**Product:** a small two-phase AC servo gearmotor with speed feedback

**Who needs it, and why**
- Machine builders and repair shops drive feed screws and positioners with it. They buy it from dealers' stock.
- It must bolt straight into existing machines and come apart with hand tools.

**Performance**
- 15 W at the rotor; 110 V, 50/60 Hz; overall reduction 10:1; both directions
- On 50 Hz: 200 rpm and at least 0.5 N m at the output; at least 0.9 N m from standstill
- Must withstand 1.1 N m at stall
- Backlash under 2° at the output
- Must stop if either phase is lost; overheating must make the host drop both phases

**Must fit**
- Flange 90 mm square, four 6.5 mm holes on a 76 mm square
- Spigot 65 h7, 8.5 mm high
- Central shaft 10 h7, ending 34.5 mm ahead of the mounting face, with a flat 1 mm deep and 17.5 mm long
- Shaft load: 100 N across the middle of the flat, 40 N inward
- Host cabinet: 8 µF capacitor, amplifier and contactor. The amplifier supplies 24 V at 400 Hz for a sensor. It reads an AC signal of at least 0.3 V at 1,000 rotor rpm, whose phase shows direction.

**Limits**
- At most 170 mm behind the mounting face, inside the flange's square (cables apart)
- At most 3 kg
- Continuous duty at 40 °C without a fan; any attitude; IP40
- No grease in the windings

**Business**
- 3,000 a year, at a middle price: cost matters, but not ahead of a long service life
- The maker is a small-motor works. Assembly is by hand at benches, and new tools must pay back at this volume.

# The design

**What the brief fixes**

1. **Loads.** The side load acts 25.75 mm ahead of the mounting face. Stall puts 1.1 N m on the output, in either direction. The output must lie on the flange's centre, and the whole body must stay inside 90 mm. So motor, gears and sensor go in line.

**Getting 200 rpm through 10:1**

2. **Two poles.** The rotor must turn at 2,000 rpm on 50 Hz. A four-pole field turns at only 1,500 rpm and can't do it. Two poles give 3,000 rpm, so the rotor runs at 33 % slip, which suits a servo with a resistive cage.

3. **Active size.** The stator is 75 mm across with a 33 mm bore and 87 sheets of 0.5 mm, 43.5 mm in all. The rotor is 32.4 mm, for a gap of 0.3 mm. Rated torque is 15 W / 209 rad/s = 0.072 N m, only about 1 kPa of shear at the rotor's surface. I estimate 0.13 N m at stall.

4. **A cage that must stop.** A low-resistance cage would keep running on one phase. Twenty-two bars of 1.5 mm and thin end rings, die-cast in A380, raise the resistance to an estimated 210 ohm against about 200 ohm of reactance on 60 Hz. The margin is thin, and a cold cage has less resistance, so the need to stop on either phase is missed. A feed screw that runs on after a phase is lost can crush a hand, so before release this cage's resistance must be raised until even the cold rotor stops on either phase. That alone would take the motor below 15 W, so the stack must also grow, within the 17 mm and 0.5 kg still free, and be rewound, and torque and heat checked again. Still to be worked out are the size of bars and end rings, the stack's length and the turns of both phases. None of this is in the model yet: it still has the present cage, the 43.5 mm stack and its winding. The price is heat: about 35 W lost at rated load, also an estimate.

**Ten to one, back on the same axis**

5. **Two spur stages.** One stage of 14:140 at module 0.5 needs centres of 38.5 mm. An 83 mm motor would then reach 80 mm from the output's axis, where 45 is allowed. A planetary stage fits, but its internal ring can't be hobbed and it adds a carrier and planets. Stages of 14:56 and 20:50 give 4 × 2.5 = 10, both on 17.5 mm centres, so the output returns to the rotor's axis.

6. **Teeth.** The output wheel carries 1.1 N m / 12.5 mm = 88 N. Over 10 mm of face, the 20-tooth pinion sees 88 / (10 × 0.5 × 0.32) = 55 MPa at its roots. All gears are 42CrMo4. The 14-tooth pinion is shifted +0.25 against undercut and its wheel −0.25, which keeps the centres. The first wheel runs behind the output shaft's end, 2.7 mm clear.

**A side load far ahead of the flange**

7. **Output bearings.** Two 6901 bearings sit 9.5 mm apart, the front one reaching into the spigot. The side load puts 100 × (24.75 + 9.5) / 9.5 = 360 N on the front one. With the worst gear force at stall it is about 480 N, a third of its static rating of about 1.4 kN. A wider pair would carry less but push the motor back. The C45 shaft sees 100 N × 19.4 mm at its 10 mm step, about 20 MPa. A shim under the bore's circlip sets the end play to 0.1–0.2 mm.

8. **Layshaft and rotor bearings.** The layshaft runs in two oil-filled bronze bushes. The rotor has a 6000 in front and a 608 behind. A wave washer behind the 608 takes up the play.

**Speed and direction from one AC signal**

9. **Drag cup.** A permanent-magnet alternator gives speed but not direction. In a drag-cup generator two poles are excited at 400 Hz, and eddy currents in a turning aluminium cup induce a signal in the other two. Its phase reverses with direction, and nothing rubs. The cup is 18.5 mm across with a 0.5 mm wall and 0.25 mm of air on each side. I expect 0.4 V at 1,000 rpm.

**Housing, heat and grease**

10. **A tube between castings.** Casting the motor frame with 2° of draft would leave 2 mm of lean over its 57.5 mm, to be turned out through the casting's sound skin. The frame is therefore turned from 6061 tube, with eight grooves for cooling area. Gear case, front shield, rear bell and cap are A380 die castings. Their main machined faces get about 0.5 mm of stock. Bosses and pockets speak for dies for the first three; the cap is a thin cup that would waste most of a turned blank.

11. **Screws that spare the iron.** Four M3 tie screws on a 70.5 mm circle pass through notches behind stator teeth. Larger screws would cut deeper into the yoke.

12. **Grease.** A gasket closes the gear case and a lip seal runs on the rotor shaft. An O-ring behind the gear plate keeps grease from the tie screws' holes.

**Other processes**

- Laminations: stamped from M400-50A. Stator and generator sheets interlock in the die.
- Shafts: turned, with ground journals. Gears are hobbed; the first wheel stays unhardened so that the layshaft's knurl bites.
- Slot liners, wedges, separators and cuffs: die-cut PET, formed hot.
- Generator insulators: moulded PA6-GF30.
- Bought: bearings, bushes, seals, clips, screws, wire, cables and thermal switch.

**Cables**

- The motor cable's strain relief slides into a notch that is open toward the frame, so the bell comes off without cutting a motor lead, once the earth lead is unscrewed.
- The generator's screened cable lies in its own channel under the cap, apart from the mains.
- A 120 °C switch on the end turns opens the contactor's holding circuit.
- The earth lead has its own M4 screw on a bare flat.

**Order of assembly**

1. Line and wind the stator, then tape and lace it. Warm the frame to 150 °C, drop it over the stack and stake it when cold.
2. Build the generator into the rear bell and fit the bell over the cable's neck.
3. Cast the cage into the skewed stack, press in the shaft, skim the core from its journals and fit the bearings. Insert the rotor, add the front shield and draw up the tie screws.
4. Fill and close the gearhead with three M4 screws.
5. Offer it to the motor. Its dowels enter 3 mm before the teeth meet; turn the rotor's open tail until they mesh. Fit four M4 screws from the front.
6. Fit drag cup, cap and earth lead. Test both ways.

**Service.** The cap gives access to the cup with the motor in place. The gearhead's screws can be reached only once the motor is off the machine, and the tie screws only once the gearhead is off.

**Check against the brief**

| Target | Verdict |
|---|---|
| 15 W; 110 V, 50/60 Hz | Just reached by estimate with the present cage and the host's 8 µF capacitor, which the new winding must suit too; to be tested with the new cage and longer stack |
| 10:1, both directions | Met: 4 × 2.5 = 10, and reversing the control phase reverses the rotor |
| 0.5 N m at 200 rpm | 0.072 × 10 × 0.81 = 0.58 N m with the present cage, at an assumed 90 % a mesh; a more resistive cage gives less, which the longer stack must win back; to be tested once both are changed |
| 0.9 N m from standstill | 0.13 × 10 × 0.81 = 1.05 N m with the present cage; more resistance lowers this too, so to be tested on the changed motor |
| Withstand 1.1 N m | Low tooth and bearing loads calculated; whole train to be tested |
| Backlash under 2° | Teeth give 0.5°; bush and key play add to it; to be tested |
| Stops on one phase | Missed: the margin on 60 Hz is too thin for a cold rotor; cage, stack and winding to be worked out anew, then tested cold, on each phase alone |
| Overheating drops both phases | Switch provided; trip to be tested |
| Mounting and shaft sizes | Met as drawn: flange 90 mm square, 6.5 mm holes on 76 mm; spigot 65 h7, 8.5 mm high; shaft 10 h7, ending 34.5 mm ahead, with a flat 1 mm deep and 17.5 mm long |
| 100 N across, 40 N inward | Bearings and shaft calculated for the side load; the rear output bearing passes the 40 N to the bore's circlip, little beside its static rating of about 1.4 kN; endurance to be tested |
| Speed signal 0.3 V | 0.4 V expected at 1,000 rpm, from the amplifier's 24 V at 400 Hz; to be tested |
| 170 mm, inside 90 mm square | Met: 153 mm, which leaves 17 mm for the longer stack; the flange is the widest part |
| 3 kg | Met by estimate: 2.5 kg, which leaves 0.5 kg for the longer stack |
| 40 °C, no fan | Windings estimated at 90 °C before the change of cage and stack; to be tested after it |
| IP40 | 0.5 mm gap round the shaft; to be tested |
| Any attitude, no grease in windings | Sealed as above; to be tested |
| Comes apart with hand tools | Met for gearhead, housing and sensor, by screws and clips; pressed bearings need a puller, and the shrunk stator stays in its frame |
| 3,000 a year, middle price, long life | Not shown: the unit cost, and whether dies, stamping tools and mould pay back at this volume, must be worked out before release; life to be tested |

The weak spot I accept is the short output bearing base, which magnifies bearing play at the shaft's end. The cage's thin margin I don't accept. All electrical figures await a bench test.

design.py (build123d, millimetres) builds the pieces and their assembly, and ends with product, the parts list, where each made piece names the folder of its shop programs. Its other words: bodies: what moves as one, the first standing still; joins: how the copies of a body hold; joints: a tree, each at 0 in the pose drawn; flexible: thin and springy; couples: gears, screws, belts and cables; cables: drawn only; order: each copy with the way it comes from, and how far; show: about six seconds of the product at work; stands: false if it is held, hung or bolted down; mounted: what a wall, door or bench holds; part_of: the larger machine; yearly: how many are made in a year; spec: the ratings, loads, sizes and flows of such a product; drives: what moves each axis; tools: tool points with their payload. Part 1 of 2:

FILE: design.py
"""Two-phase AC servo gearmotor: 15 W, 110 V, two poles, 1:10, with a drag-cup tachogenerator.

Each piece has its z along the motor's axis, pointing to the rear. Names that end in _AT are distances behind the
mounting face. Angles run from +x toward the floor, so that 90 is straight down and 270 straight up.
"""
from math import acos, cos, degrees, pi, radians, sin, tan

from build123d import *


# Fits and allowances
LEAD_IN = 0.5
EDGE = 0.3
PILOT_PLAY = 0.03
RUNNING_PLAY = 0.03
BEARING_GRIP = 0.008  # k5 journals
STOCK = 0.5  # on the machined faces of die castings
CAST_WALL = 3
CAST_R = 1.5
CORE_R = 2.2  # upright corners of deep cores
ROOT_R = 0.5  # at the roots of bosses and ribs
DRAFT = 2
RIB = 2.5
CLEARANCE = {2.5: 2.9, 3: 3.4, 4: 4.5}
PITCH = {2.5: 0.45, 3: 0.5, 4: 0.7}

# Mounting face
FLANGE = 90
FLANGE_WEB = 89
FLANGE_R = 7
PAD = 13.5
PAD_H = 2
LUG_W = 14.5
LUG_L = 14
MOUNT_PITCH = 76
MOUNT_HOLE = 6.5
SPIGOT_D = 65  # h7
SPIGOT_H = 8.5
NOTCH_D = 8
NOTCH_ANGLES = (53, 173, 293)  # over three screws that hold the gear plate
SHAFT_D = 10  # h7
SHAFT_OUT = 34.5
SHAFT_HOLE = 11
FLAT_L = 17.5
FLAT_DEPTH = 1
CENTRE_HOLE = 2.5

# Gear case, gasket and gear plate
CASE_D = 88
CASE_L = 37
CASE_DRAFT = 0.7
CASE_PCD = 80
CORNER_ANGLES = (45, 135, 225, 315)
HEAD_RECESS = 7.5
SCREW_SEAT = 9.5
CASE_SCREW_L = 40
PLATE_SCREW_L = 35
SCREW_BOSS_D, BUSH_BOSS_D = 9.5, 11.5
DOWEL_D, DOWEL_L, DOWEL_PCD = 3, 20, 78
DOWEL_ANGLES = (22.5, 202.5)
DOWEL_SEAT, DOWEL_IN_SHIELD = 7, 9.5  # depths of the holes
DOWEL_GRIP = DOWEL_PLAY = 0.02
DOWEL_SLOT = 0.6  # the plate's second dowel hole is drawn out by so much, and takes up the error in the dowels' pitch
GUIDE_HOLE = 3.2  # where a dowel only guides and clocks, and a pilot centres
CASE_HUB_D, CASE_HUB_END = 30, 14.5
CASE_LIP, CLIP_ROOM_D = 1.5, 20
GASKET_T, GASKET_SQUEEZE, GASKET_D, GASKET_BORE = 0.5, 0.08, CASE_D - 0.2, 54
PLATE_RIM = 3.5
PLATE_PILOT_D, PLATE_PILOT_H, PLATE_HOLE = 72, 3, 10
O_RING_BORE, O_RING_CORD, O_RING_SQUEEZE = 44, 2, 0.4
LABEL_AT, LABEL_W, LABEL_T, LABEL_ARC = 17, 19.5, 0.3, 98
PLATE_AT = CASE_L + GASKET_T - GASKET_SQUEEZE
PLATE_T = PLATE_RIM + PLATE_PILOT_H

# Front shield, frame, rear bell and cap
SHIELD_BAND, SHIELD_L, SHIELD_STEP_D = 10.5, 15.5, 84.5
SHIELD_HUB_D, SHIELD_HUB_END, SHIELD_HOLE, SHIELD_SEAT, SHIELD_RIB_H = 31, 19, 13, 10, 2
SHIELD_RECESS = PLATE_PILOT_H + EDGE
FRAME_D, FRAME_L = 83, 57.5
GROOVES, GROOVE_PITCH, GROOVE_W, GROOVE_DEPTH, FIRST_GROOVE = 8, 4, 2, 2, 21.5
SEAM_R, FIN_R = 0.8, 0.6
FRAME_BORE, PILOT_D, PILOT_H, LIP_BORE = 74, 79, 2.7, 75
BELL_NECK_D, BELL_NECK = 82.5, 4
BELL_D, BELL_BAND = 83.5, 10.5
BELL_STEP_D, BELL_STEP = 78, 15.5
BELL_CONE_D, BELL_L = 68, 24
BELL_HUB_D, BELL_HUB_END, BELL_FLOOR, BELL_HOLE = 28, 6, 15, 8
SMALL_BOSS_D, BELL_BOSS_END = 5.5, 13.8  # of the bosses for the cap's and the generator's screws
CAP_FLANGE_D, CAP_D, CAP_L, CAP_R, CAP_WALL = 64, 52, 15, 2.5, 1.5
CAP_PCD = 59
CAP_PILOT_D, CAP_PILOT_H, CAP_SCREW_L = 48, 2, 6
TIE_SCREW, TIE_SCREW_L, TIE_PCD, TIE_SEAT, TIE_RECESS = 3, 70, 70.5, 7.5, 6.2  # thin and far out, to spare the stator's yoke
TIE_ANGLES = (0, 90, 180, 270)
CLOCK_ANGLE = 67.5  # of the pins that clock shield and bell to a fifth notch in the stator
TIE_BOSS_D, CASE_BOSS_D = 6.5, 8
CASE_THREAD, TIE_THREAD, SMALL_THREAD = 8.5, 8, 6.5  # tapped depths
SHIELD_AT = PLATE_AT + PLATE_RIM
FRAME_AT = SHIELD_AT + SHIELD_L
BELL_AT = FRAME_AT + FRAME_L
CAP_AT = BELL_AT + BELL_L

# Bearings, seal and clips: bore, outside, width
OUTPUT_BEARING = (12, 24, 6)
FRONT_BEARING = (10, 26, 8)
REAR_BEARING = (8, 22, 7)
BALL_SHARE, RACE_PLAY = 0.28, 0.05  # a ball's diameter as a share of outside less bore
SEAL = (10, 20, 5)
BUSH = (4, 7, 6)
THRUST_WASHER = (4.1, 8, 0.5)
SPACER = (12.1, 15, 3.5)
SHIM = (17, 23.9, 0.3)  # picked at assembly, from 0.3 to 0.8, for an end play of 0.1 to 0.2
WAVE_WASHER = (16.5, 21.7, 0.25)
LOCK_WASHER = {4: (4.1, 7, 1.2), 3: (3.1, 5.6, 1), 2.5: (2.6, 5.1, 0.6)}
EARTH_WASHER = (4.3, 8, 0.5)
BUSH_GRIP = 0.03  # r7 bushes in H7 seats
CLIP_GROOVE = {10: 9.6, 12: 11.5, 24: 25.2}  # DIN 471 and DIN 472
SHAFT_CLIP_T, BORE_CLIP_T, CLIP_PLAY = 1, 1.2, 0.1
OUTER_BEARING_AT = -4
SPACER_AT = OUTER_BEARING_AT + OUTPUT_BEARING[2]
INNER_BEARING_AT = SPACER_AT + SPACER[2]
COLLAR_AT = INNER_BEARING_AT + OUTPUT_BEARING[2]
BORE_CLIP_AT = COLLAR_AT + SHIM[2]
SEAL_ROOM = 0.5  # between the lip seal's back and the bearing's turning inner ring
SEAL_SEAT = SHIELD_SEAT - SEAL[2] - SEAL_ROOM
FRONT_BEARING_AT = SHIELD_AT + SHIELD_SEAT
WAVE_GAP, WAVE_PRESS = 0.8, 0.2
REAR_BEARING_AT = BELL_AT + BELL_FLOOR - WAVE_GAP - REAR_BEARING[2]

# Gear train, 14:56 and 20:50
MODULE, PRESSURE_ANGLE, BACKLASH = 0.5, 20, 0.04
PINION_TEETH, FIRST_TEETH, LAY_TEETH, OUTPUT_TEETH = 14, 56, 20, 50
SHIFT = 0.25
CENTRES = MODULE * (PINION_TEETH + FIRST_TEETH) / 2
FIRST_FACE, OUTPUT_FACE, PINION_FACE, PINION_LEAD_IN = 6, 10, 7, 0.8
FIRST_BORE, OUTPUT_BORE = 8, 10
KNURL_GRIP = 0.04  # the knurls' crests stand 0.1 higher
KEY, KEY_L, KEY_SEAT, KEYWAY = 3, 8, 1.8, 1.4  # DIN 6885
END_FLOAT = 0.5
OUTPUT_WHEEL_AT = CASE_HUB_END + 1
LAY_TEETH_AT = CASE_HUB_END + THRUST_WASHER[2] + END_FLOAT / 2
FIRST_WHEEL_AT = PLATE_AT - THRUST_WASHER[2] - END_FLOAT / 2 - EDGE - FIRST_FACE
LAY_FACE = FIRST_WHEEL_AT - LAY_TEETH_AT
LAY_JOURNAL, UNDERCUT_R, UNDERCUT_D = 6, 0.5, 3.5
ROTOR_SHAFT_AT = FIRST_WHEEL_AT

# Motor
SHEET, SHEETS = 0.5, 87
STACK = SHEET * SHEETS
INTERLOCK_D, INTERLOCK_H, INTERLOCK_GRIP, INTERLOCK_PCD = 2, 0.25, 0.02, 64
STATOR_SHOULDER = 9
STACK_AT = FRAME_AT + STATOR_SHOULDER
STATOR_D, STATOR_BORE, SHRINK_GRIP = 75, 33, 0.1
STAKE_W, STAKE_T, STAKE_REACH, STAKE_CUT = 4, 0.8, 0.75, 1
REFERENCE_TURNS, CONTROL_TURNS, WIRE_D = 488, 460, 0.335  # over its enamel the wire fills half of a slot and 60 % of an end turn
SLOTS, SLOT_MOUTH, SLOT_TOP, SLOT_FLOOR, SLOT_R, TOOTH_W = 16, 2, 17.5, 25, 1.5, 3.7
SLOT_PITCH = 360 / SLOTS
LINER_T, LINER_OUT = 0.25, 2
WEDGE_LAP, WEDGE_R = 3, 0.5
COIL_NECK, COIL_H, COIL_R = 4.5, 4.7, 1.5
END_TURNS_H = 2 * COIL_H - 0.1
CONTROL_LAYER, REFERENCE_LAYER = (18.8, 23.8), (24.6, 29.6)  # radii between which the end turns lie
TAPE_T, TAPE_ARC = 0.15, 94
SEPARATOR_R, SEPARATOR_ARC = REFERENCE_LAYER[0] - TAPE_T - LINER_T, 340
CUFF_R, CUFF_H, CUFF_ARC = REFERENCE_LAYER[1] + TAPE_T, 13, 325
AIR_GAP, SKIM = 0.3, 0.1
ROTOR_D, ROTOR_BORE = STATOR_BORE - 2 * AIR_GAP, 13
BARS, BAR_D, BAR_PCD, SKEW = 22, 1.5, 30, SLOT_PITCH
END_RING = (26.2, 32, 2)
NECK_D, ROTOR_COLLAR_D, ROTOR_COLLAR_L, REAR_SHOULDER_D, RELIEF = 5.9, 15, 3, 11.5, 0.3

# Tachogenerator
TACHO_D, TACHO_YOKE_D, TACHO_BORE, TACHO_SHEETS = 44, 34, 19, 14
TACHO_POLES, POLE_W, SHOE_W, SHOE_T = 4, 5, 11.6, 1.2
TACHO_PCD, TACHO_SCREW_L = 39.5, 12
TACHO_SEAT, TACHO_FLOOR = BELL_L - 1, BELL_FLOOR + CAST_WALL
TACHO_POCKET_D, TACHO_PLAY = 35.5, 0.15
TACHO_STACK = SHEET * TACHO_SHEETS
TACHO_AT = BELL_AT + TACHO_SEAT
INSULATOR_WALL, INSULATOR_PLAY, INSULATOR_BORE, CHEEK_T = 0.9, 0.1, 20, 1
LINING = INSULATOR_WALL + INSULATOR_PLAY
TACHO_COIL = (TACHO_BORE / 2 + SHOE_T + LINING, 14.8, 2.4)  # inner end, outer end, depth of wire
EXCITATION_LINK_R, SPEED_LINK_R, LINK_D = 12.5, 14, 0.4
PINS, PIN_D, PIN_L, PIN_PITCH, PIN_R = 4, 1, 5, 2, 15
LEDGE = (3, 9.2, 2.4)  # of the terminal pins: across, along, high
CUP_GAP, CUP_WALL, CUP_END_GAP, CUP_BASE = 0.25, 0.5, 0.6, 1
CUP_D = TACHO_BORE - 2 * CUP_GAP
CORE_D, CORE_BORE, CORE_GRIP, CORE_SHOULDER_D = CUP_D - 2 * (CUP_WALL + CUP_GAP), 11, 0.08, 13.5
CORE_SPIGOT_END = TACHO_SEAT + TACHO_STACK + LEAD_IN
CUP_DEPTH, CUP_L, CUP_HUB_D = 11, 16.5, 12
CUP_AT = BELL_AT + CORE_SPIGOT_END + CUP_END_GAP - CUP_DEPTH
TAIL_NECK_D, TAIL_D, TAIL_FLAT, TAIL_FLAT_L = 7, 5, 0.5, 4.5
SET_SCREW_L, SET_SCREW_Z = 4, CUP_L - TAIL_FLAT_L / 2

# Motor cable, generator cable and earth lead
LEAD_ANGLE, CABLE_D, LEAD_D = 135, 6.7, 1.6
LEAD_NOTCH, RELIEF_W, RELIEF_T, RELIEF_TAIL = 9, 13, 2.5, 3
RELIEF_GROOVE = (36, 41.55)  # between these radii lies the bell's wall
SIGNAL_ANGLE, SIGNAL_CABLE_D, SIGNAL_D = 162.5, 4.3, 1
CHANNEL_W, CHANNEL_H, CHANNEL_PAD_W = 8, BELL_L - TACHO_FLOOR, 16
SIGNAL_COLLAR, SIGNAL_COLLAR_R, SIGNAL_NECK, SIGNAL_SQUEEZE = (2.5, 11.5), 27.5, (24.5, 33), 0.3
TACHO_ANGLES = (SIGNAL_ANGLE - 45, SIGNAL_ANGLE + 135)
EARTH_ANGLE, EARTH_Z, EARTH_FLAT_R, EARTH_FLAT_FROM, EARTH_SCREW_L, EARTH_D = 112.5, 5.5, 41, 1, 6, 2.3
TAG_D, TAG_T, TAG_L, TAG_BARREL = 8, 0.8, 12, 3.2
SWITCH, SWITCH_R, SWITCH_ANGLE = (7, 15, 3.6), 24.2, LEAD_ANGLE - 45
PLUG, SIGNAL_PLUG = (14, 24, 3, 3, 4.14), (10, 14, 3, 2, 3)  # width, length, columns, rows, pitch
PLUG_PLACE = (-72, FLANGE / 2 - PLUG[0] / 2, 84)
SIGNAL_PLUG_PLACE = (-57, FLANGE / 2 - SIGNAL_PLUG[0] / 2, 84)


# Sketches and cutters that several pieces share

def polar(radius, angle):
    return radius * cos(radians(angle)), radius * sin(radians(angle))


def circle_of(diameter, angles, z=0):
    """Points on a pitch circle."""
    return [(*polar(diameter / 2, angle), z) for angle in angles]


def lean(depth, angle=DRAFT):
    """How far a drafted wall leans over its depth."""
    return depth * tan(radians(angle))


def outline(corners, plane=Plane.XZ):
    """A face through corners (x, y) or (x, y, radius); on Plane.XZ they are the radius and z of a round piece."""
    with BuildSketch() as sketch:
        Polygon(*[corner[:2] for corner in corners], align=None)
        for x, y, radius in (corner for corner in corners if len(corner) == 3):
            fillet(sketch.vertices().sort_by_distance((x, y, 0))[0], radius)
    return plane * sketch.sketch


def stepped(start, steps, edge=EDGE):
    """The outside of a shaft from z = start through steps (diameter, z of its end), each outer edge chamfered."""
    corners, z = [], start
    for k, (d, end) in enumerate(steps):
        before, after = steps[k - 1][0] if k else 0, steps[k + 1][0] if k + 1 < len(steps) else 0
        front, back = (min(edge, (d - other) / 2) for other in (before, after))
        corners += [(d / 2 - front, z), (d / 2, z + edge)] if front > 0 else [(d / 2, z)]
        corners += [(d / 2, end - edge), (d / 2 - back, end)] if back > 0 else [(d / 2, end)]
        z = end
    return [b for a, b in zip([None, *corners], corners) if not a or abs(a[0] - b[0]) + abs(a[1] - b[1]) > 1e-6]


def closed(side, bore=0, edge=EDGE):
    """Closes a turned outside on the axis, or on a chamfered bore."""
    (_, front), (_, back), r = side[0], side[-1], bore / 2
    return side + ([(r + edge, back), (r, back - edge), (r, front + edge), (r + edge, front)] if bore else [(0, back), (0, front)])


def drilled(steps, way=1, mouth=EDGE):
    """A hole from z = 0 through steps (diameter, depth), with a chamfered mouth and the drill's point."""
    r = steps[0][0] / 2
    corners, top = [(0, 0)] + [(r + mouth, 0)] * bool(mouth), mouth
    for d, depth in steps:
        corners += [(d / 2, top), (d / 2, depth)]
        top = depth
    corners.append((0, top + 0.3 * steps[-1][0]))
    with BuildPart() as hole:
        revolve(outline([(x, way * z) for x, z in corners]), Axis.Z)
    return hole.part


def tap_steps(size, depth):
    return [(size, depth), (size - PITCH[size], depth + 1.75 * PITCH[size])]


def ream_steps(diameter, depth):
    return [(diameter, depth), (round(diameter - 0.2, 1), depth + 1)]


def pin(diameter, length, way=1):
    """A drafted core pin that is of this diameter at z = 0."""
    with BuildPart() as core:
        revolve(outline([(0, 0), (diameter / 2, 0), (diameter / 2 - lean(length), way * length), (0, way * length)]), Axis.Z)
    return core.part


def boss(diameter, radius, reach, top, foot):
    """A drafted boss at this radius, drawn out into the wall or hub at radius reach."""
    with BuildPart() as lump:
        with BuildSketch(Plane.XY.offset(top)):
            with Locations(((radius + reach) / 2, 0)):
                SlotCenterToCenter(abs(reach - radius), diameter)
        extrude(amount=foot - top)
        draft(lump.faces().filter_by(Plane.XY, reverse=True), Plane.XY.offset(top), DRAFT if foot < top else -DRAFT)
    return lump.part


def creases(part, low, high):
    """The edges between two heights at which faces meet at an angle."""
    faces_at = {}
    for face in part.faces():
        for edge in face.edges().filter_by_position(Axis.Z, low, high):
            faces_at.setdefault(edge, []).append(face)
    return [edge for edge, (one, *other) in faces_at.items() if other and one.normal_at(edge @ 0.5).dot(other[0].normal_at(edge @ 0.5)) < 0.95]


def turned_to(angles):
    return Locations(*[Rot(0, 0, angle) for angle in angles])


def interlocks(places, z):
    """The pegs that the die half-shears out of a sheet (at its top, z) or the pits that they leave (z = 0); a peg grips in the next sheet's pit."""
    with BuildPart() as pegs:
        with BuildSketch(Plane.XY.offset(z)):
            with Locations(*places):
                Circle((INTERLOCK_D + (INTERLOCK_GRIP if z else 0)) / 2)
        extrude(amount=INTERLOCK_H)
    return pegs.part


def tip_diameter(teeth, shift=0):
    return MODULE * (teeth + 2 + 2 * shift)


def tooth_gaps(teeth, shift=0):
    """The gaps between involute teeth; a tooth lies on +x."""
    pressure = radians(PRESSURE_ANGLE)
    pitch_r = MODULE * teeth / 2
    base_r, root_r, out_r = pitch_r * cos(pressure), pitch_r + MODULE * (shift - 1.25), tip_diameter(teeth, shift) / 2 + 0.05
    half_tooth = (MODULE * (pi / 2 + 2 * shift * tan(pressure)) - BACKLASH) / (2 * pitch_r) + tan(pressure) - pressure

    def flank(r, side):
        roll = acos(min(base_r / r, 1))
        root_fillet = 0.2 * MODULE / r if r == root_r else 0
        return polar(r, side * degrees(pi / teeth - half_tooth + tan(roll) - roll - root_fillet))

    radii = [root_r + (out_r - root_r) * k / 5 for k in range(6)]
    with BuildSketch() as gap:
        with BuildLine():
            for side in (1, -1):
                Spline(*[flank(r, side) for r in radii])
            for r in (root_r, out_r):
                ThreePointArc(flank(r, 1), (r, 0), flank(r, -1))
        make_face()
    with BuildSketch() as gaps:
        with PolarLocations(0, teeth, 180 / teeth):
            add(gap.sketch)
    return gaps.sketch


# Gearhead

CASE_BORE = [(OUTPUT_BEARING[1] / 2 + LEAD_IN, CASE_HUB_END), (OUTPUT_BEARING[1] / 2, CASE_HUB_END - LEAD_IN), (OUTPUT_BEARING[1] / 2, OUTER_BEARING_AT),
             (CLIP_ROOM_D / 2, OUTER_BEARING_AT), (CLIP_ROOM_D / 2, CASE_LIP - SPIGOT_H), (SHAFT_HOLE / 2, CASE_LIP - SPIGOT_H), (SHAFT_HOLE / 2, -SPIGOT_H)]
BUSH_SEAT = ream_steps(BUSH[1], BUSH[2])
PRESSED_DOWEL = ream_steps(DOWEL_D - DOWEL_GRIP, DOWEL_SEAT)
FLANGE_BACK, SPIGOT_FLOOR = PAD_H + CAST_WALL, CAST_WALL - SPIGOT_H


def gear_room():
    """What the die's core forms: the room between wall, bosses and hub, and three pockets between the spigot's ribs."""
    rim, hub_end = CASE_L + STOCK, CASE_HUB_END + STOCK
    with BuildPart() as room:
        with BuildSketch(Plane.XY.offset(rim)):
            Circle(CASE_D / 2 - CAST_WALL)
            for circle, angles, diameter in ((CASE_PCD, CORNER_ANGLES, SCREW_BOSS_D - 1), (DOWEL_PCD, DOWEL_ANGLES, 2 * DOWEL_D), (SPIGOT_D, NOTCH_ANGLES, RIB)):
                with turned_to(angles), Locations((CASE_D / 2, 0)):
                    SlotCenterToCenter(CASE_D - circle, diameter, mode=Mode.SUBTRACT)
            with Locations(*circle_of(SPIGOT_D, NOTCH_ANGLES)):
                Circle(SCREW_BOSS_D / 2, mode=Mode.SUBTRACT)
            offset(amount=-CORE_R)
            offset(amount=CORE_R)
        extrude(amount=FLANGE_BACK - rim)
        draft(room.faces().filter_by(Plane.XY, reverse=True), Plane.XY.offset(rim), -DRAFT)
        with BuildSketch(Plane.XY.offset(FLANGE_BACK)):  # hub, with the boss for the bush
            Circle(CASE_HUB_D / 2)
            with Locations((0, CENTRES)):
                Circle(BUSH_BOSS_D / 2)
            offset(amount=CORE_R)
            offset(amount=-CORE_R)
        extrude(amount=hub_end - FLANGE_BACK, taper=DRAFT, mode=Mode.SUBTRACT)
        fillet(room.edges().group_by(Axis.Z)[0], ROOT_R)
    with BuildPart() as pockets:
        with BuildSketch(Plane.XY.offset(FLANGE_BACK)) as plan:
            Circle(SPIGOT_D / 2 - CAST_WALL)
            Circle(CASE_HUB_D / 2 + SEAM_R, mode=Mode.SUBTRACT)
            with Locations((0, CENTRES)):
                Circle(BUSH_BOSS_D / 2 + SEAM_R, mode=Mode.SUBTRACT)
            with turned_to(NOTCH_ANGLES), Locations((SPIGOT_D / 2, 0)):
                Circle(SCREW_BOSS_D / 2 + lean(rim - FLANGE_BACK) + SEAM_R, mode=Mode.SUBTRACT)
                Rectangle(SPIGOT_D, RIB, mode=Mode.SUBTRACT)
            offset(amount=-CORE_R)
            offset(amount=CORE_R)
        for face in plan.sketch.faces():
            with BuildPart() as pocket:
                extrude(face, FLANGE_BACK - SPIGOT_FLOOR, dir=(0, 0, -1))
                draft(pocket.faces().filter_by(Plane.XY, reverse=True), Plane.XY.offset(FLANGE_BACK), -DRAFT)
                fillet(pocket.edges().group_by(Axis.Z)[0], CAST_R)
    return room.part + pockets.part


def web_section(wall):
    """Half of the flange's web, with the blend that rises into a wall so far from the middle."""
    return [(0, PAD_H), (FLANGE, PAD_H), (FLANGE, FLANGE_BACK), (wall - 0.1, FLANGE_BACK, CAST_R), (wall - 0.1, FLANGE_BACK + 2), (0, FLANGE_BACK + 2)]


def gear_case_casting():
    rim, hub_end, seat = CASE_L + STOCK, CASE_HUB_END + STOCK, OUTPUT_BEARING[1] / 2 - STOCK
    room, foot = gear_room(), CASE_D / 2 + lean(rim - FLANGE_BACK, CASE_DRAFT)
    with BuildPart() as case:
        with BuildSketch(Plane.XY.offset(FLANGE_BACK)):  # lugs on the diagonals
            with turned_to(CORNER_ANGLES[:2]):
                Rectangle(2 * FLANGE, LUG_W)
            RectangleRounded(FLANGE, FLANGE, FLANGE_R, mode=Mode.INTERSECT)
        extrude(amount=LUG_L - FLANGE_BACK, taper=1.5)
        fillet(case.edges().group_by(Axis.Z)[-1], SEAM_R)
        revolve(outline([(0, FLANGE_BACK), (foot, FLANGE_BACK), (CASE_D / 2, rim), (0, rim)]), Axis.Z)
        fillet(case.edges(Select.NEW).filter_by_position(Axis.Z, FLANGE_BACK + 1, LUG_L + 1), CAST_R)
        with BuildPart():  # the web between the lugs, blended into them and into the barrel
            revolve(outline(web_section(foot)), Axis.Z)
            for angle in CORNER_ANGLES:
                extrude(outline(web_section(LUG_W / 2), Plane.XZ.rotated((0, 0, angle))), FLANGE, both=True)
            with BuildSketch(Plane.XY.offset(PAD_H)):
                RectangleRounded(FLANGE_WEB, FLANGE_WEB, FLANGE_R)
            extrude(amount=LUG_L, taper=DRAFT / 2, mode=Mode.INTERSECT)
        with BuildSketch(Plane.XY.offset(-STOCK)):  # pads
            with PolarLocations(0, len(CORNER_ANGLES)):
                inner, outer = FLANGE / 2 - PAD, FLANGE / 2
                add(outline([(inner, inner, PAD - FLANGE_R), (outer, inner, LEAD_IN), (outer, outer, FLANGE_R), (inner, outer, LEAD_IN)], Plane.XY))
        extrude(amount=FLANGE_BACK + STOCK)
        revolve(outline([(0, -SPIGOT_H), (SPIGOT_D / 2 + EDGE, -SPIGOT_H), (SPIGOT_D / 2 + EDGE + lean(SPIGOT_H + PAD_H), PAD_H, SEAM_R),
                         (SPIGOT_D / 2 + 2, PAD_H), (SPIGOT_D / 2 + 2, FLANGE_BACK), (0, FLANGE_BACK)]), Axis.Z)
        add(room, mode=Mode.SUBTRACT)
        shoulder, lip = OUTER_BEARING_AT + STOCK, CASE_LIP - SPIGOT_H + STOCK
        revolve(outline([(0, hub_end), (seat, hub_end), (seat - lean(hub_end - shoulder), shoulder, SEAM_R), (CLIP_ROOM_D / 2 - STOCK, shoulder),
                         (CLIP_ROOM_D / 2 - STOCK - EDGE, lip, SEAM_R), (0, lip)]), Axis.Z, mode=Mode.SUBTRACT)
        with Locations((0, CENTRES, hub_end)):
            add(pin(BUSH[1] - 2 * STOCK, hub_end - SPIGOT_FLOOR, -1), mode=Mode.SUBTRACT)
        with Locations(*circle_of(SPIGOT_D, NOTCH_ANGLES, -SPIGOT_H)):
            add(pin(NOTCH_D - STOCK, SPIGOT_H + SCREW_SEAT - STOCK), mode=Mode.SUBTRACT)
        with Locations(*circle_of(CASE_PCD, CORNER_ANGLES, PAD_H)):
            add(pin(HEAD_RECESS - STOCK, SCREW_SEAT - STOCK - PAD_H), mode=Mode.SUBTRACT)
        for z, way in ((SCREW_SEAT - STOCK, 1), (rim, -1)):  # screw holes are cored from both ends
            with Locations(*circle_of(SPIGOT_D, NOTCH_ANGLES, z), *circle_of(CASE_PCD, CORNER_ANGLES, z)):
                add(pin(CLEARANCE[4] - EDGE, (CASE_L - SCREW_SEAT) / 2 - 1, way), mode=Mode.SUBTRACT)
        with Locations((0, 0, -STOCK)), GridLocations(MOUNT_PITCH, MOUNT_PITCH, 2, 2):
            add(pin(MOUNT_HOLE - STOCK, LUG_L - 1), mode=Mode.SUBTRACT)
    return case.part


def make_gear_case():
    casting = gear_case_casting()
    with BuildPart() as case:
        add(casting)
        spigot, groove = SPIGOT_D / 2, CLIP_GROOVE[OUTPUT_BEARING[1]] / 2
        revolve(outline([(spigot - LEAD_IN, -SPIGOT_H), (spigot, LEAD_IN - SPIGOT_H), (spigot, PAD_H), (spigot + 2, PAD_H), (spigot + 2, 0),
                         (FLANGE, 0), (FLANGE, -SPIGOT_H)]), Axis.Z, mode=Mode.SUBTRACT)  # spigot and pads
        split(bisect_by=Plane.XY.offset(CASE_L), keep=Keep.BOTTOM)
        with BuildSketch(Plane.XY.offset(CASE_HUB_END)):  # end of the hub and of the bush's boss
            Circle(CENTRES + BUSH[1])
        extrude(amount=1, mode=Mode.SUBTRACT)
        revolve(outline(closed(CASE_BORE)), Axis.Z, mode=Mode.SUBTRACT)
        with BuildSketch(Plane.XY.offset(BORE_CLIP_AT)):
            Circle(groove)
        extrude(amount=BORE_CLIP_T + CLIP_PLAY, mode=Mode.SUBTRACT)
        with Locations((0, CENTRES, CASE_HUB_END)):
            add(drilled(BUSH_SEAT, -1), mode=Mode.SUBTRACT)
        with Locations(*circle_of(DOWEL_PCD, DOWEL_ANGLES, CASE_L)):
            add(drilled(PRESSED_DOWEL, -1), mode=Mode.SUBTRACT)
        for circle, angles, recess in ((SPIGOT_D, NOTCH_ANGLES, NOTCH_D), (CASE_PCD, CORNER_ANGLES, HEAD_RECESS)):
            with Locations(*circle_of(circle, angles, -SPIGOT_H)):
                add(drilled([(recess, SPIGOT_H + SCREW_SEAT), (CLEARANCE[4], SPIGOT_H + CASE_L + 1)], mouth=0), mode=Mode.SUBTRACT)
        with GridLocations(MOUNT_PITCH, MOUNT_PITCH, 2, 2):
            Hole(MOUNT_HOLE / 2)
        with Locations((0, 0, LUG_L)), GridLocations(MOUNT_PITCH, MOUNT_PITCH, 2, 2):
            CounterSinkHole(MOUNT_HOLE / 2, MOUNT_HOLE / 2 + LEAD_IN, 1, 90)
    return case.part


LABEL_R = CASE_D / 2 + lean(CASE_L + STOCK - LABEL_AT, CASE_DRAFT)


def make_rating_plate():
    with BuildPart() as label:
        revolve(outline([(LABEL_R, 0), (LABEL_R + LABEL_T, 0), (LABEL_R + LABEL_T, LABEL_W), (LABEL_R, LABEL_W)]), Axis.Z, LABEL_ARC)
    return label.part


def gasket_sketch():
    with BuildSketch() as gasket:
        Circle(GASKET_D / 2)
        Circle(GASKET_BORE / 2, mode=Mode.SUBTRACT)
        with Locations(*circle_of(SPIGOT_D, NOTCH_ANGLES)):
            Circle(CLEARANCE[4] / 2, mode=Mode.SUBTRACT)
        with Locations(*circle_of(DOWEL_PCD, DOWEL_ANGLES)):
            Circle(CLEARANCE[DOWEL_D] / 2, mode=Mode.SUBTRACT)
        with PolarLocations(CASE_D / 2, len(CORNER_ANGLES), CORNER_ANGLES[0]):
            SlotCenterToCenter(CASE_D - CASE_PCD, CLEARANCE[4], mode=Mode.SUBTRACT)
    return gasket.sketch


def make_gasket():
    with BuildPart() as gasket:
        extrude(gasket_sketch(), GASKET_T)
    return gasket.part


PLATE_SIDE = stepped(0, [(CASE_D, PLATE_RIM), (PLATE_PILOT_D - PILOT_PLAY, PLATE_T)])
O_RING_R, O_RING_ROOM = O_RING_BORE / 2 + O_RING_CORD, O_RING_CORD - O_RING_SQUEEZE
O_RING_SEAT = [(O_RING_R + EDGE, PLATE_T), (O_RING_R, PLATE_T - EDGE), (O_RING_R, PLATE_RIM + SHIELD_RECESS - O_RING_ROOM)]


def make_gear_plate():
    """It closes the gear room and carries the layshaft's rear bush; its O-ring keeps grease from the tie screws' holes."""
    with BuildPart() as plate:
        revolve(outline(closed(PLATE_SIDE)), Axis.Z)
        revolve(outline(closed(O_RING_SEAT)), Axis.Z, mode=Mode.SUBTRACT)
        Hole(PLATE_HOLE / 2)
        with Locations(*circle_of(CASE_PCD, CORNER_ANGLES)):
            Hole(CLEARANCE[4] / 2)
        for diameter, places in ((BUSH[1], [(0, CENTRES)]), (4, circle_of(SPIGOT_D, NOTCH_ANGLES)), (DOWEL_D + DOWEL_PLAY, circle_of(DOWEL_PCD, DOWEL_ANGLES))):
            with Locations(*places):
                add(drilled([(diameter, PLATE_T + 1)]), mode=Mode.SUBTRACT)
        with BuildSketch():
            with PolarLocations(DOWEL_PCD / 2, 1, DOWEL_ANGLES[1]):
                SlotCenterToCenter(DOWEL_SLOT, DOWEL_D + DOWEL_PLAY)
        extrude(amount=PLATE_RIM, mode=Mode.SUBTRACT)
    return plate.part


WHEEL_CLIP_AT = OUTPUT_WHEEL_AT + OUTPUT_FACE
KEY_AT = OUTPUT_WHEEL_AT + OUTPUT_FACE / 2
OUTPUT_STEPS = [(d, SHAFT_OUT + at) for d, at in (
    (SHAFT_D, OUTER_BEARING_AT - 2.4), (OUTPUT_BEARING[0] + BEARING_GRIP, COLLAR_AT), (SPACER[1], OUTPUT_WHEEL_AT), (OUTPUT_BORE - PILOT_PLAY, WHEEL_CLIP_AT + 2.2))]
OUTPUT_GROOVES = [(CLIP_GROOVE[OUTPUT_BEARING[0]], SHAFT_OUT + OUTER_BEARING_AT - SHAFT_CLIP_T - CLIP_PLAY), (CLIP_GROOVE[OUTPUT_BORE], SHAFT_OUT + WHEEL_CLIP_AT)]


def make_output_shaft():
    with BuildPart() as shaft:
        revolve(outline(closed(stepped(0, OUTPUT_STEPS))), Axis.Z)
        for diameter, z in OUTPUT_GROOVES:
            with BuildSketch(Plane.XY.offset(z)):
                Circle(SPACER[1] / 2)
                Circle(diameter / 2, mode=Mode.SUBTRACT)
            extrude(amount=SHAFT_CLIP_T + CLIP_PLAY, mode=Mode.SUBTRACT)
        revolve(outline([(0, 0), (CENTRE_HOLE / 2, 0), (0, CENTRE_HOLE / 2 / tan(radians(30)))]), Axis.Z, mode=Mode.SUBTRACT)
        with Locations((SHAFT_D / 2 - FLAT_DEPTH, 0, 0)):
            Box(SHAFT_D, SHAFT_D, FLAT_L, align=(Align.MIN, Align.CENTER, Align.MIN), mode=Mode.SUBTRACT)
        with BuildSketch(Plane.YZ.offset(OUTPUT_BORE / 2 - KEY_SEAT)):
            with Locations((0, SHAFT_OUT + KEY_AT)):
                SlotOverall(KEY_L, KEY, rotation=90)
        extrude(amount=KEY, mode=Mode.SUBTRACT)
    return shaft.part


SPACER_SIDE = stepped(0, [SPACER[1:]])
OUTPUT_WHEEL_SIDE = stepped(0, [(tip_diameter(OUTPUT_TEETH), OUTPUT_FACE)])
FIRST_WHEEL_SIDE = stepped(0, [(tip_diameter(FIRST_TEETH, -SHIFT), FIRST_FACE)])
LAY_SEAT = LAY_JOURNAL + LAY_FACE
LAY_SEAT_END = LAY_SEAT + FIRST_FACE + EDGE
LAYSHAFT_STEPS = [(BUSH[0] - RUNNING_PLAY, LAY_JOURNAL), (tip_diameter(LAY_TEETH), LAY_SEAT), (FIRST_BORE + KNURL_GRIP, LAY_SEAT_END),
                  (BUSH[0] - RUNNING_PLAY, LAY_SEAT_END + LAY_JOURNAL)]
LAY_UNDERCUTS = (LAY_JOURNAL - UNDERCUT_R, LAY_SEAT_END + UNDERCUT_R)


def make_bearing_spacer():
    with BuildPart() as spacer:
        revolve(outline(closed(SPACER_SIDE, SPACER[0])), Axis.Z)
    return spacer.part


def make_output_wheel():
    with BuildPart() as wheel:
        revolve(outline(closed(OUTPUT_WHEEL_SIDE, OUTPUT_BORE)), Axis.Z)
        extrude(tooth_gaps(OUTPUT_TEETH), OUTPUT_FACE, mode=Mode.SUBTRACT)
        Box(OUTPUT_BORE / 2 + KEYWAY, KEY, OUTPUT_FACE, align=(Align.MIN, Align.CENTER, Align.MIN), mode=Mode.SUBTRACT)
    return wheel.part


def make_first_wheel():  # of steel, since a servo loads both flanks in turn
    with BuildPart() as wheel:
        revolve(outline(closed(FIRST_WHEEL_SIDE, FIRST_BORE)), Axis.Z)
        extrude(tooth_gaps(FIRST_TEETH, -SHIFT), FIRST_FACE, mode=Mode.SUBTRACT)
    return wheel.part


def make_layshaft():  # the first wheel's seat is knurled
    with BuildPart() as shaft:
        revolve(outline(closed(stepped(0, LAYSHAFT_STEPS))), Axis.Z)
        with BuildSketch(Plane.XY.offset(LAY_UNDERCUTS[0])):  # round undercuts at both shoulders, against quench cracks and for the grinding wheel to run out
            Circle(UNDERCUT_D / 2 + UNDERCUT_R)
        extrude(amount=LAY_UNDERCUTS[1] - LAY_UNDERCUTS[0])
        with Locations(*[(0, 0, z) for z in LAY_UNDERCUTS]):
            Torus(UNDERCUT_D / 2 + UNDERCUT_R, UNDERCUT_R, mode=Mode.SUBTRACT)
        extrude(Pos(0, 0, LAY_JOURNAL) * tooth_gaps(LAY_TEETH), LAY_FACE, mode=Mode.SUBTRACT)
    return shaft.part


# Motor housing

PILOT_R = (PILOT_D - PILOT_PLAY) / 2
SHIELD_BAND_SIDE = [(CASE_D / 2 - EDGE, 0), (CASE_D / 2, EDGE)]
SHIELD_REAR_SIDE = [(CASE_D / 2, SHIELD_BAND, SEAM_R), (SHIELD_STEP_D / 2, SHIELD_BAND, LEAD_IN), (SHIELD_STEP_D / 2, SHIELD_L, SEAM_R), (PILOT_R, SHIELD_L),
                    (PILOT_R, SHIELD_L + PILOT_H - LEAD_IN), (PILOT_R - LEAD_IN, SHIELD_L + PILOT_H)]
SHIELD_BORE = [(FRONT_BEARING[1] / 2 + LEAD_IN, SHIELD_HUB_END), (FRONT_BEARING[1] / 2, SHIELD_HUB_END - LEAD_IN), (FRONT_BEARING[1] / 2, SHIELD_SEAT),
               (SEAL[1] / 2 + EDGE, SHIELD_SEAT), (SEAL[1] / 2, SHIELD_SEAT - 2 * EDGE), (SEAL[1] / 2, SEAL_SEAT), (SHIELD_HOLE / 2, SEAL_SEAT), (SHIELD_HOLE / 2, SHIELD_RECESS)]
SHIELD_BOSS_END, SHIELD_PIN_END = SHIELD_BAND + 2, SHIELD_L + 2
SHIELD_SOCKET = [(PLATE_PILOT_D / 2 + LEAD_IN, 0), (PLATE_PILOT_D / 2, LEAD_IN), (PLATE_PILOT_D / 2, SHIELD_RECESS)]


def front_shield_casting():
    outer, step, pilot, lip, hub = CASE_D / 2 + STOCK, SHIELD_STEP_D / 2 + STOCK, PILOT_D / 2 + STOCK, LIP_BORE / 2, SHIELD_HUB_D / 2
    end, web, recess = SHIELD_L + PILOT_H + STOCK, SHIELD_RECESS + CAST_WALL, PLATE_PILOT_D / 2 - STOCK
    seat, seal = FRONT_BEARING[1] / 2 - STOCK, SEAL[1] / 2 - STOCK
    with BuildPart() as room:  # room for the front end turns
        revolve(outline([(lip, end), (lip - lean(end - web), web, CAST_R), (hub + lean(SHIELD_HUB_END - web), web, CAST_R), (hub, SHIELD_HUB_END),
                         (outer, SHIELD_HUB_END), (outer, end)]), Axis.Z)
        with turned_to(TIE_ANGLES):
            add(boss(TIE_RECESS + RIB, TIE_PCD / 2, lip + 1, TIE_SEAT + CAST_WALL, 0), mode=Mode.SUBTRACT)
        with turned_to(CORNER_ANGLES):
            add(boss(CASE_BOSS_D, CASE_PCD / 2, outer, SHIELD_BOSS_END, 0), mode=Mode.SUBTRACT)
            add(boss(RIB, hub - 1, lip, web + SHIELD_RIB_H, 0), mode=Mode.SUBTRACT)
        with turned_to(DOWEL_ANGLES):
            add(boss(TIE_BOSS_D, DOWEL_PCD / 2, outer, SHIELD_BOSS_END, 0), mode=Mode.SUBTRACT)
        with turned_to([CLOCK_ANGLE]):
            add(boss(TIE_BOSS_D, TIE_PCD / 2, lip + 1, SHIELD_PIN_END, 0), mode=Mode.SUBTRACT)
        fillet(creases(room.part, 0, end - 0.1), ROOT_R)
    with BuildPart() as shield:
        revolve(outline([(0, SHIELD_RECESS - STOCK), (recess - EDGE, SHIELD_RECESS - STOCK, SEAM_R), (recess, -STOCK), (outer + EDGE, -STOCK), (outer, SHIELD_BAND + STOCK),
                         (step + EDGE, SHIELD_BAND + STOCK, SEAM_R), (step, SHIELD_L + STOCK), (pilot + EDGE, SHIELD_L + STOCK, SEAM_R), (pilot, SHIELD_HUB_END),
                         (seat, SHIELD_HUB_END), (seat - STOCK, SHIELD_SEAT + STOCK, SEAM_R), (seal, SHIELD_SEAT + STOCK), (seal - STOCK, SEAL_SEAT + STOCK, SEAM_R),
                         (0, SEAL_SEAT + STOCK)]), Axis.Z)
        add(room.part, mode=Mode.SUBTRACT)
        with Locations(*circle_of(TIE_PCD, [*TIE_ANGLES, CLOCK_ANGLE], -STOCK)):
            add(pin(TIE_RECESS - STOCK, TIE_SEAT), mode=Mode.SUBTRACT)
        with Locations(*circle_of(CASE_PCD, CORNER_ANGLES, -STOCK)):
            add(pin(3, CASE_THREAD), mode=Mode.SUBTRACT)
    return shield.part


def make_front_shield():
    casting, end = front_shield_casting(), SHIELD_L + PILOT_H
    with BuildPart() as shield:
        add(casting)
        revolve(outline([*SHIELD_BAND_SIDE, *SHIELD_REAR_SIDE, (SHIELD_HUB_D, end), (SHIELD_HUB_D, SHIELD_HUB_END), *SHIELD_BORE, *SHIELD_SOCKET[::-1]]),
                Axis.Z, mode=Mode.INTERSECT)
        with Locations(*circle_of(TIE_PCD, TIE_ANGLES)):
            add(drilled([(TIE_RECESS, TIE_SEAT), (CLEARANCE[TIE_SCREW], SHIELD_L)], mouth=0), mode=Mode.SUBTRACT)
        with Locations(*circle_of(CASE_PCD, CORNER_ANGLES)):
            add(drilled(tap_steps(4, CASE_THREAD)), mode=Mode.SUBTRACT)
        with Locations(*circle_of(DOWEL_PCD, DOWEL_ANGLES)):
            add(drilled([(GUIDE_HOLE, DOWEL_IN_SHIELD)], mouth=LEAD_IN), mode=Mode.SUBTRACT)
        with Locations(*circle_of(TIE_PCD, [CLOCK_ANGLE], SHIELD_PIN_END)):
            add(drilled(PRESSED_DOWEL, -1), mode=Mode.SUBTRACT)
    return shield.part


FRAME_SOCKET = [(PILOT_D / 2 + EDGE, 0), (PILOT_D / 2, EDGE), (PILOT_D / 2, PILOT_H + EDGE)]
FRAME_INSIDE = [*[(r, FRAME_L - z) for r, z in FRAME_SOCKET], (STATOR_D / 2 + LEAD_IN, FRAME_L - PILOT_H - EDGE), (STATOR_D / 2, FRAME_L - PILOT_H - EDGE - 1),
                (STATOR_D / 2, STATOR_SHOULDER), (FRAME_BORE / 2, STATOR_SHOULDER), (FRAME_BORE / 2, PILOT_H + EDGE)]


def turned_frame():
    with BuildPart() as frame:
        revolve(outline([(FRAME_D / 2, 0, SEAM_R), (FRAME_D / 2, FRAME_L, SEAM_R), *FRAME_INSIDE, *FRAME_SOCKET[::-1]]), Axis.Z)
        with BuildSketch(Plane.XZ):  # round-bottomed grooves between the ring fins
            with Locations(*[(FRAME_D / 2, FIRST_GROOVE + k * GROOVE_PITCH) for k in range(GROOVES)]):
                SlotOverall(2 * GROOVE_DEPTH, GROOVE_W)
        revolve(axis=Axis.Z, mode=Mode.SUBTRACT)
        fillet([edge for edge in frame.edges(Select.NEW).filter_by(GeomType.CIRCLE) if edge.radius > FRAME_D / 2 - EDGE], FIN_R)
    return frame.part


def make_frame():
    blank, back = turned_frame(), STATOR_SHOULDER + STACK
    with BuildPart() as frame:
        add(blank)
        # Four lugs, shaved from the bore, are staked down on the stack and hold it when heat eases the shrink fit
        with BuildSketch(Plane.XY.offset(back)):
            with PolarLocations(STATOR_D / 2, len(CORNER_ANGLES), CORNER_ANGLES[0]):
                Rectangle(2 * STAKE_REACH, STAKE_W)
        extrude(amount=STAKE_T)
        with BuildSketch(Plane.XY.offset(back + STAKE_T)):
            with PolarLocations(STATOR_D / 2, len(CORNER_ANGLES), CORNER_ANGLES[0]):
                Rectangle(2 * STAKE_CUT, STAKE_W)
        extrude(amount=FRAME_L - back, mode=Mode.SUBTRACT)
    return frame.part


BELL_FRONT_SIDE = [(PILOT_R - LEAD_IN, -PILOT_H), (PILOT_R, LEAD_IN - PILOT_H), (PILOT_R, 0), (BELL_NECK_D / 2, 0, SEAM_R), (BELL_NECK_D / 2, BELL_NECK - 1), (BELL_D / 2, BELL_NECK)]
BELL_BORE = [(REAR_BEARING[1] / 2 + LEAD_IN, BELL_HUB_END), (REAR_BEARING[1] / 2, BELL_HUB_END + LEAD_IN), (REAR_BEARING[1] / 2, BELL_FLOOR),
             (BELL_HOLE / 2, BELL_FLOOR)]
CAP_PILOT_R = (CAP_PILOT_D - 2 * PILOT_PLAY) / 2
BELL_END = BELL_L + CAP_PILOT_H
BELL_CAP_SEAT = [(CAP_PILOT_R - EDGE, BELL_END), (CAP_PILOT_R, BELL_END - EDGE), (CAP_PILOT_R, BELL_L)]
BELL_TACHO_SEAT = [(TACHO_D / 2 + EDGE, BELL_END), (TACHO_D / 2, BELL_END - EDGE), (TACHO_D / 2, TACHO_SEAT)]
CORE_SPIGOT = [((CORE_BORE + CORE_GRIP) / 2 - EDGE, CORE_SPIGOT_END), ((CORE_BORE + CORE_GRIP) / 2, CORE_SPIGOT_END - LEAD_IN), ((CORE_BORE + CORE_GRIP) / 2, TACHO_SEAT)]
BELL_PIN_END = 0.7 - PILOT_H  # of the bosses for the tie screws and the clocking pin


def signal_channel():
    """Cast in the bell's end, on +x, for the generator's cable."""
    with BuildPart() as channel:
        with BuildSketch(Plane.XY.offset(TACHO_FLOOR)) as plan:
            with Locations((SIGNAL_COLLAR_R, 0)):
                Rectangle(CAP_D / 2, CHANNEL_W)
                Rectangle(*SIGNAL_COLLAR)
            fillet(plan.vertices(), ROOT_R)
        extrude(amount=BELL_END + 1 - TACHO_FLOOR)
        draft(channel.faces().filter_by(Plane.XY, reverse=True), Plane.XY.offset(TACHO_FLOOR), -DRAFT)
    return channel.part

def rear_bell_casting():
    lip, hub, seat, pilot, ring, socket = LIP_BORE / 2, BELL_HUB_D / 2, REAR_BEARING[1] / 2 - STOCK, PILOT_D / 2 + STOCK, CAP_PILOT_D / 2 + STOCK, TACHO_D / 2 - STOCK
    front, step, back, spigot, top = -PILOT_H - STOCK, BELL_STEP - CAST_WALL, BELL_L - CAST_WALL, CORE_BORE / 2 + STOCK, CORE_SPIGOT_END + STOCK
    with BuildPart() as room:  # room for the rear end turns and the leads
        revolve(outline([(0, front), (lip, front), (lip - lean(step - front, 2 * DRAFT), step, CAST_R), (BELL_CONE_D / 2 - CAST_WALL + STOCK, step, CAST_R),
                         (CAP_FLANGE_D / 2 - CAST_WALL + STOCK, back, 1), (ring, back, 1), (socket, BELL_FLOOR, 1), (hub + lean(BELL_FLOOR - BELL_HUB_END), BELL_FLOOR, CAST_R),
                         (hub, BELL_HUB_END), (seat, BELL_HUB_END), (seat - STOCK, BELL_FLOOR - STOCK, SEAM_R), (0, BELL_FLOOR - STOCK)],
                        Plane.XZ.rotated((0, 0, DOWEL_ANGLES[0]))), Axis.Z)
        with turned_to([*TIE_ANGLES, CLOCK_ANGLE]):
            add(boss(TIE_BOSS_D, TIE_PCD / 2, lip + 1, BELL_PIN_END, BELL_L), mode=Mode.SUBTRACT)
        with turned_to(CORNER_ANGLES):
            add(boss(SMALL_BOSS_D, CAP_PCD / 2, lip, BELL_FLOOR, BELL_L), mode=Mode.SUBTRACT)
        with turned_to(TACHO_ANGLES):
            add(boss(SMALL_BOSS_D, TACHO_PCD / 2, TACHO_PCD / 2 + STOCK, BELL_BOSS_END, BELL_L), mode=Mode.SUBTRACT)
        with turned_to([SIGNAL_ANGLE]):
            add(boss(CHANNEL_PAD_W, SIGNAL_COLLAR_R - CAST_WALL, lip, BELL_FLOOR + 1.5, BELL_L), mode=Mode.SUBTRACT)
        fillet([edge for edge in creases(room.part, front + 0.1, BELL_L) if not edge.is_closed], ROOT_R)
    with BuildPart() as bell:
        revolve(outline([(0, front), (pilot, front), (pilot + EDGE, -STOCK, SEAM_R), (BELL_D / 2 + lean(BELL_NECK + STOCK, 1.5), -STOCK),
                         (BELL_D / 2 - lean(BELL_BAND - BELL_NECK, 1.5), BELL_BAND, CAST_R), (BELL_STEP_D / 2 + lean(BELL_STEP - BELL_BAND), BELL_BAND, SEAM_R),
                         (BELL_STEP_D / 2, BELL_STEP, CAST_R), (BELL_CONE_D / 2, BELL_STEP, 1), (CAP_FLANGE_D / 2, BELL_L + STOCK), (ring + EDGE, BELL_L + STOCK, SEAM_R),
                         (ring, BELL_END), (socket, BELL_END), (socket - EDGE, TACHO_SEAT + STOCK, SEAM_R), (TACHO_POCKET_D / 2, TACHO_SEAT + STOCK),
                         (TACHO_POCKET_D / 2 - EDGE, TACHO_FLOOR, SEAM_R), (CORE_SHOULDER_D / 2 + EDGE, TACHO_FLOOR, SEAM_R), (CORE_SHOULDER_D / 2, TACHO_SEAT + STOCK),
                         (spigot + EDGE, TACHO_SEAT + STOCK), (spigot, top), (0, top)]), Axis.Z)
        add(room.part, mode=Mode.SUBTRACT)
        with turned_to([SIGNAL_ANGLE]):
            add(signal_channel(), mode=Mode.SUBTRACT)
        with Locations((0, 0, top)):
            add(pin(BELL_HOLE - STOCK, top - TACHO_FLOOR + 1, -1), mode=Mode.SUBTRACT)
    return bell.part


def make_rear_bell():
    casting = rear_bell_casting()
    with BuildPart() as bell:
        add(casting)
        revolve(outline([(BELL_HUB_D, -PILOT_H), *BELL_FRONT_SIDE, (BELL_D, BELL_NECK), (BELL_D, BELL_L), *BELL_CAP_SEAT[::-1], *BELL_TACHO_SEAT, *CORE_SPIGOT[::-1],
                         (BELL_HOLE / 2, CORE_SPIGOT_END), *BELL_BORE[::-1], (BELL_HUB_D, BELL_HUB_END)]), Axis.Z, mode=Mode.INTERSECT)
        with Locations(*circle_of(TIE_PCD, TIE_ANGLES, BELL_PIN_END)):
            add(drilled(tap_steps(TIE_SCREW, TIE_THREAD)), mode=Mode.SUBTRACT)
        with Locations(*circle_of(TIE_PCD, [CLOCK_ANGLE], BELL_PIN_END)):
            add(drilled(PRESSED_DOWEL), mode=Mode.SUBTRACT)
        with Locations(*circle_of(CAP_PCD, CORNER_ANGLES, BELL_L), *circle_of(TACHO_PCD, TACHO_ANGLES, TACHO_SEAT)):
            add(drilled(tap_steps(2.5, SMALL_THREAD), -1, mouth=0), mode=Mode.SUBTRACT)
        # The notch for the motor cable is open toward the frame, so that the bell goes on and comes off with no lead attached
        with BuildSketch(Plane.XY.offset(LEAD_NOTCH)):
            with PolarLocations(PILOT_D / 2, 1, LEAD_ANGLE):
                Rectangle(LEAD_NOTCH, LEAD_NOTCH)
        extrude(amount=-LEAD_NOTCH - PILOT_H, mode=Mode.SUBTRACT)
        with turned_to([EARTH_ANGLE]):  # bare flat and thread for the earth screw
            with Locations((EARTH_FLAT_R, 0, EARTH_FLAT_FROM)):
                Box(CAST_WALL, BELL_D, BELL_STEP, align=(Align.MIN, Align.CENTER, Align.MIN), mode=Mode.SUBTRACT)
            with Locations(Location((EARTH_FLAT_R, 0, EARTH_Z), (0, -90, 0))):
                add(drilled([(4, EARTH_SCREW_L)]), mode=Mode.SUBTRACT)
    return bell.part


CAP_RIM = [(CAP_FLANGE_D / 2 - EDGE, 0), (CAP_FLANGE_D / 2, EDGE)]
CAP_SOCKET = [(CAP_PILOT_D / 2 + EDGE, 0), (CAP_PILOT_D / 2, EDGE), (CAP_PILOT_D / 2, CAP_PILOT_H + LEAD_IN), (TACHO_D / 2, CAP_PILOT_H + LEAD_IN)]


def rear_cap_casting():
    inner, rim = CAP_PILOT_D / 2 - EDGE, CAP_FLANGE_D / 2
    with BuildPart() as cap:
        revolve(outline([(inner, -STOCK), (rim + lean(CAP_WALL + STOCK), -STOCK), (rim, CAP_WALL, ROOT_R), (CAP_D / 2, CAP_WALL, SEAM_R), (CAP_D / 2 - lean(CAP_L, 1.3), CAP_L, CAP_R),
                         (0, CAP_L), (0, CAP_L - CAP_WALL), (inner - lean(CAP_L), CAP_L - CAP_WALL, 1)]), Axis.Z)
    return cap.part


def make_rear_cap():
    casting = rear_cap_casting()
    with BuildPart() as cap:
        add(casting)
        revolve(outline([*CAP_RIM, (CAP_FLANGE_D / 2, CAP_L + 1), (0, CAP_L + 1), (0, CAP_SOCKET[-1][1]), *CAP_SOCKET[::-1]]), Axis.Z, mode=Mode.INTERSECT)
        with Locations(*circle_of(CAP_PCD, CORNER_ANGLES)):
            Hole(CLEARANCE[2.5] / 2)
    return cap.part


# Stator

def slot_corners(inset=0, top=SLOT_TOP):
    """A slot on +x between parallel-sided teeth, or what is left of it inside a lining."""
    half = lambda x: x * tan(radians(SLOT_PITCH / 2)) - (TOOTH_W / 2 + inset) / cos(radians(SLOT_PITCH / 2))
    floor = SLOT_FLOOR - inset
    return [(top, -half(top)), (floor, -half(floor), SLOT_R - inset), (floor, half(floor), SLOT_R - inset), (top, half(top))]


def wedge_corners(inset):
    """A wedge's outside (inset by the liner) or its inside (by liner and wedge): a cup under the tooth tips, whose legs lap the liner's."""
    top, end = SLOT_TOP + inset - LINER_T, SLOT_TOP + WEDGE_LAP
    (_, near), (_, far), radius = slot_corners(inset, top)[-1], slot_corners(inset, end)[-1], WEDGE_R + LINER_T - inset
    return [(end, far), (top, near, radius), (top, -near, radius), (end, -far)]


STATOR_NOTCHES = ((TIE_ANGLES, CLEARANCE[TIE_SCREW]), ([CLOCK_ANGLE], GUIDE_HOLE))


def stator_sketch():
    with BuildSketch() as sheet:
        Circle((STATOR_D + SHRINK_GRIP) / 2)
        Circle(STATOR_BORE / 2, mode=Mode.SUBTRACT)
        with PolarLocations(0, SLOTS, SLOT_PITCH / 2):
            add(outline(slot_corners(), Plane.XY), mode=Mode.SUBTRACT)
        with PolarLocations(STATOR_BORE / 2, SLOTS, SLOT_PITCH / 2):
            Rectangle(2 * SLOT_MOUTH, SLOT_MOUTH, mode=Mode.SUBTRACT)
        for angles, width in STATOR_NOTCHES:  # for the tie screws and the clocking pins; each lies behind a tooth, and leaves 9 mm of yoke
            with turned_to(angles), Locations((STATOR_D / 2, 0)):
                SlotCenterToCenter(STATOR_D - TIE_PCD, width, mode=Mode.SUBTRACT)
    return sheet.sketch


def make_stator_lamination():
    places = circle_of(INTERLOCK_PCD, CORNER_ANGLES)
    with BuildPart() as sheet:
        extrude(stator_sketch(), SHEET)
        add(interlocks(places, SHEET))
        add(interlocks(places, 0), mode=Mode.SUBTRACT)
    return sheet.part


def make_slot_liner():
    with BuildPart() as liner:
        with BuildSketch():
            add(outline(slot_corners(), Plane.XY))
            add(outline(slot_corners(LINER_T), Plane.XY), mode=Mode.SUBTRACT)
        extrude(amount=STACK + 2 * LINER_OUT)
    return liner.part


def make_slot_wedge():
    with BuildPart() as wedge:
        with BuildSketch():
            add(outline(wedge_corners(LINER_T), Plane.XY))
            add(outline(wedge_corners(2 * LINER_T), Plane.XY), mode=Mode.SUBTRACT)
        extrude(amount=STACK + 2 * LINER_OUT)
    return wedge.part


def end_turn(layer, half_span, level):
    """The bundle that rises from one slot, runs round the stack's end and drops into another."""
    r, bend = sum(layer) / 2, COIL_H / 2 + 0.2
    foot, crest = COIL_NECK - 0.7, COIL_NECK + COIL_H / 2 + level * (END_TURNS_H - COIL_H)
    angle = half_span - degrees(bend / r)
    with BuildPart() as bundle:
        with BuildLine() as path:
            ThreePointArc((*polar(r, -angle), crest), (r, 0, crest), (*polar(r, angle), crest))
            for side in (-1, 1):
                start, along = Vector(*polar(r, side * angle), crest), Vector(*polar(1, side * (angle + 90)), 0)
                knee = start + along * bend - Vector(0, 0, bend)
                TangentArc(start, knee, tangent=along)
                Line(knee, (knee.X, knee.Y, foot))
        with BuildSketch(Plane((knee.X, knee.Y, foot), x_dir=(*polar(1, angle), 0))):
            RectangleRounded(layer[1] - layer[0], COIL_H, COIL_R)
        sweep(path=path.wire())
    return bundle.part


def coil_side(layer):
    """The wire in a slot on +x, and where it spreads to its layer at both ends."""
    with BuildPart() as side:
        with BuildSketch(Plane.XY.offset(-LINER_OUT)):
            add(outline(slot_corners(LINER_T, SLOT_TOP + WEDGE_LAP), Plane.XY))
            add(outline(wedge_corners(2 * LINER_T), Plane.XY))
        extrude(amount=STACK + 2 * LINER_OUT)
        with BuildSketch(Plane.XY.offset(0.5 - COIL_NECK), Plane.XY.offset(STACK + LINER_OUT)):
            inner, outer = CONTROL_LAYER[0] - 0.4, max(layer[1] + 0.1, SLOT_FLOOR - LINER_T)
            add(outline([(inner, -1.6, 1), (outer, -3.3, COIL_R), (outer, 3.3, COIL_R), (inner, 1.6, 1)], Plane.XY))
        extrude(amount=COIL_NECK - 0.5 - LINER_OUT)
    return side.part


def make_winding(layer):
    """One phase: two groups of two concentric coils in eight slots, all four in series"""
    spans = [90 - SLOT_PITCH * 1.5, 90 - SLOT_PITCH * 0.5]
    with BuildPart() as winding:
        with turned_to([pole + side * span for pole in (0, 180) for side in (1, -1) for span in spans]):
            add(coil_side(layer))
        for level, span in enumerate(spans):
            with Locations(Pos(0, 0, STACK), Rot(180, 0, 0)), turned_to((0, 180)):
                add(end_turn(layer, span, level))
        with Locations((0, -sum(layer) / 2, STACK + COIL_NECK + 2)):  # sleeved link between the groups
            Cylinder(0.75, 2 * COIL_H, rotation=(0, 90, 0))
    return winding.part
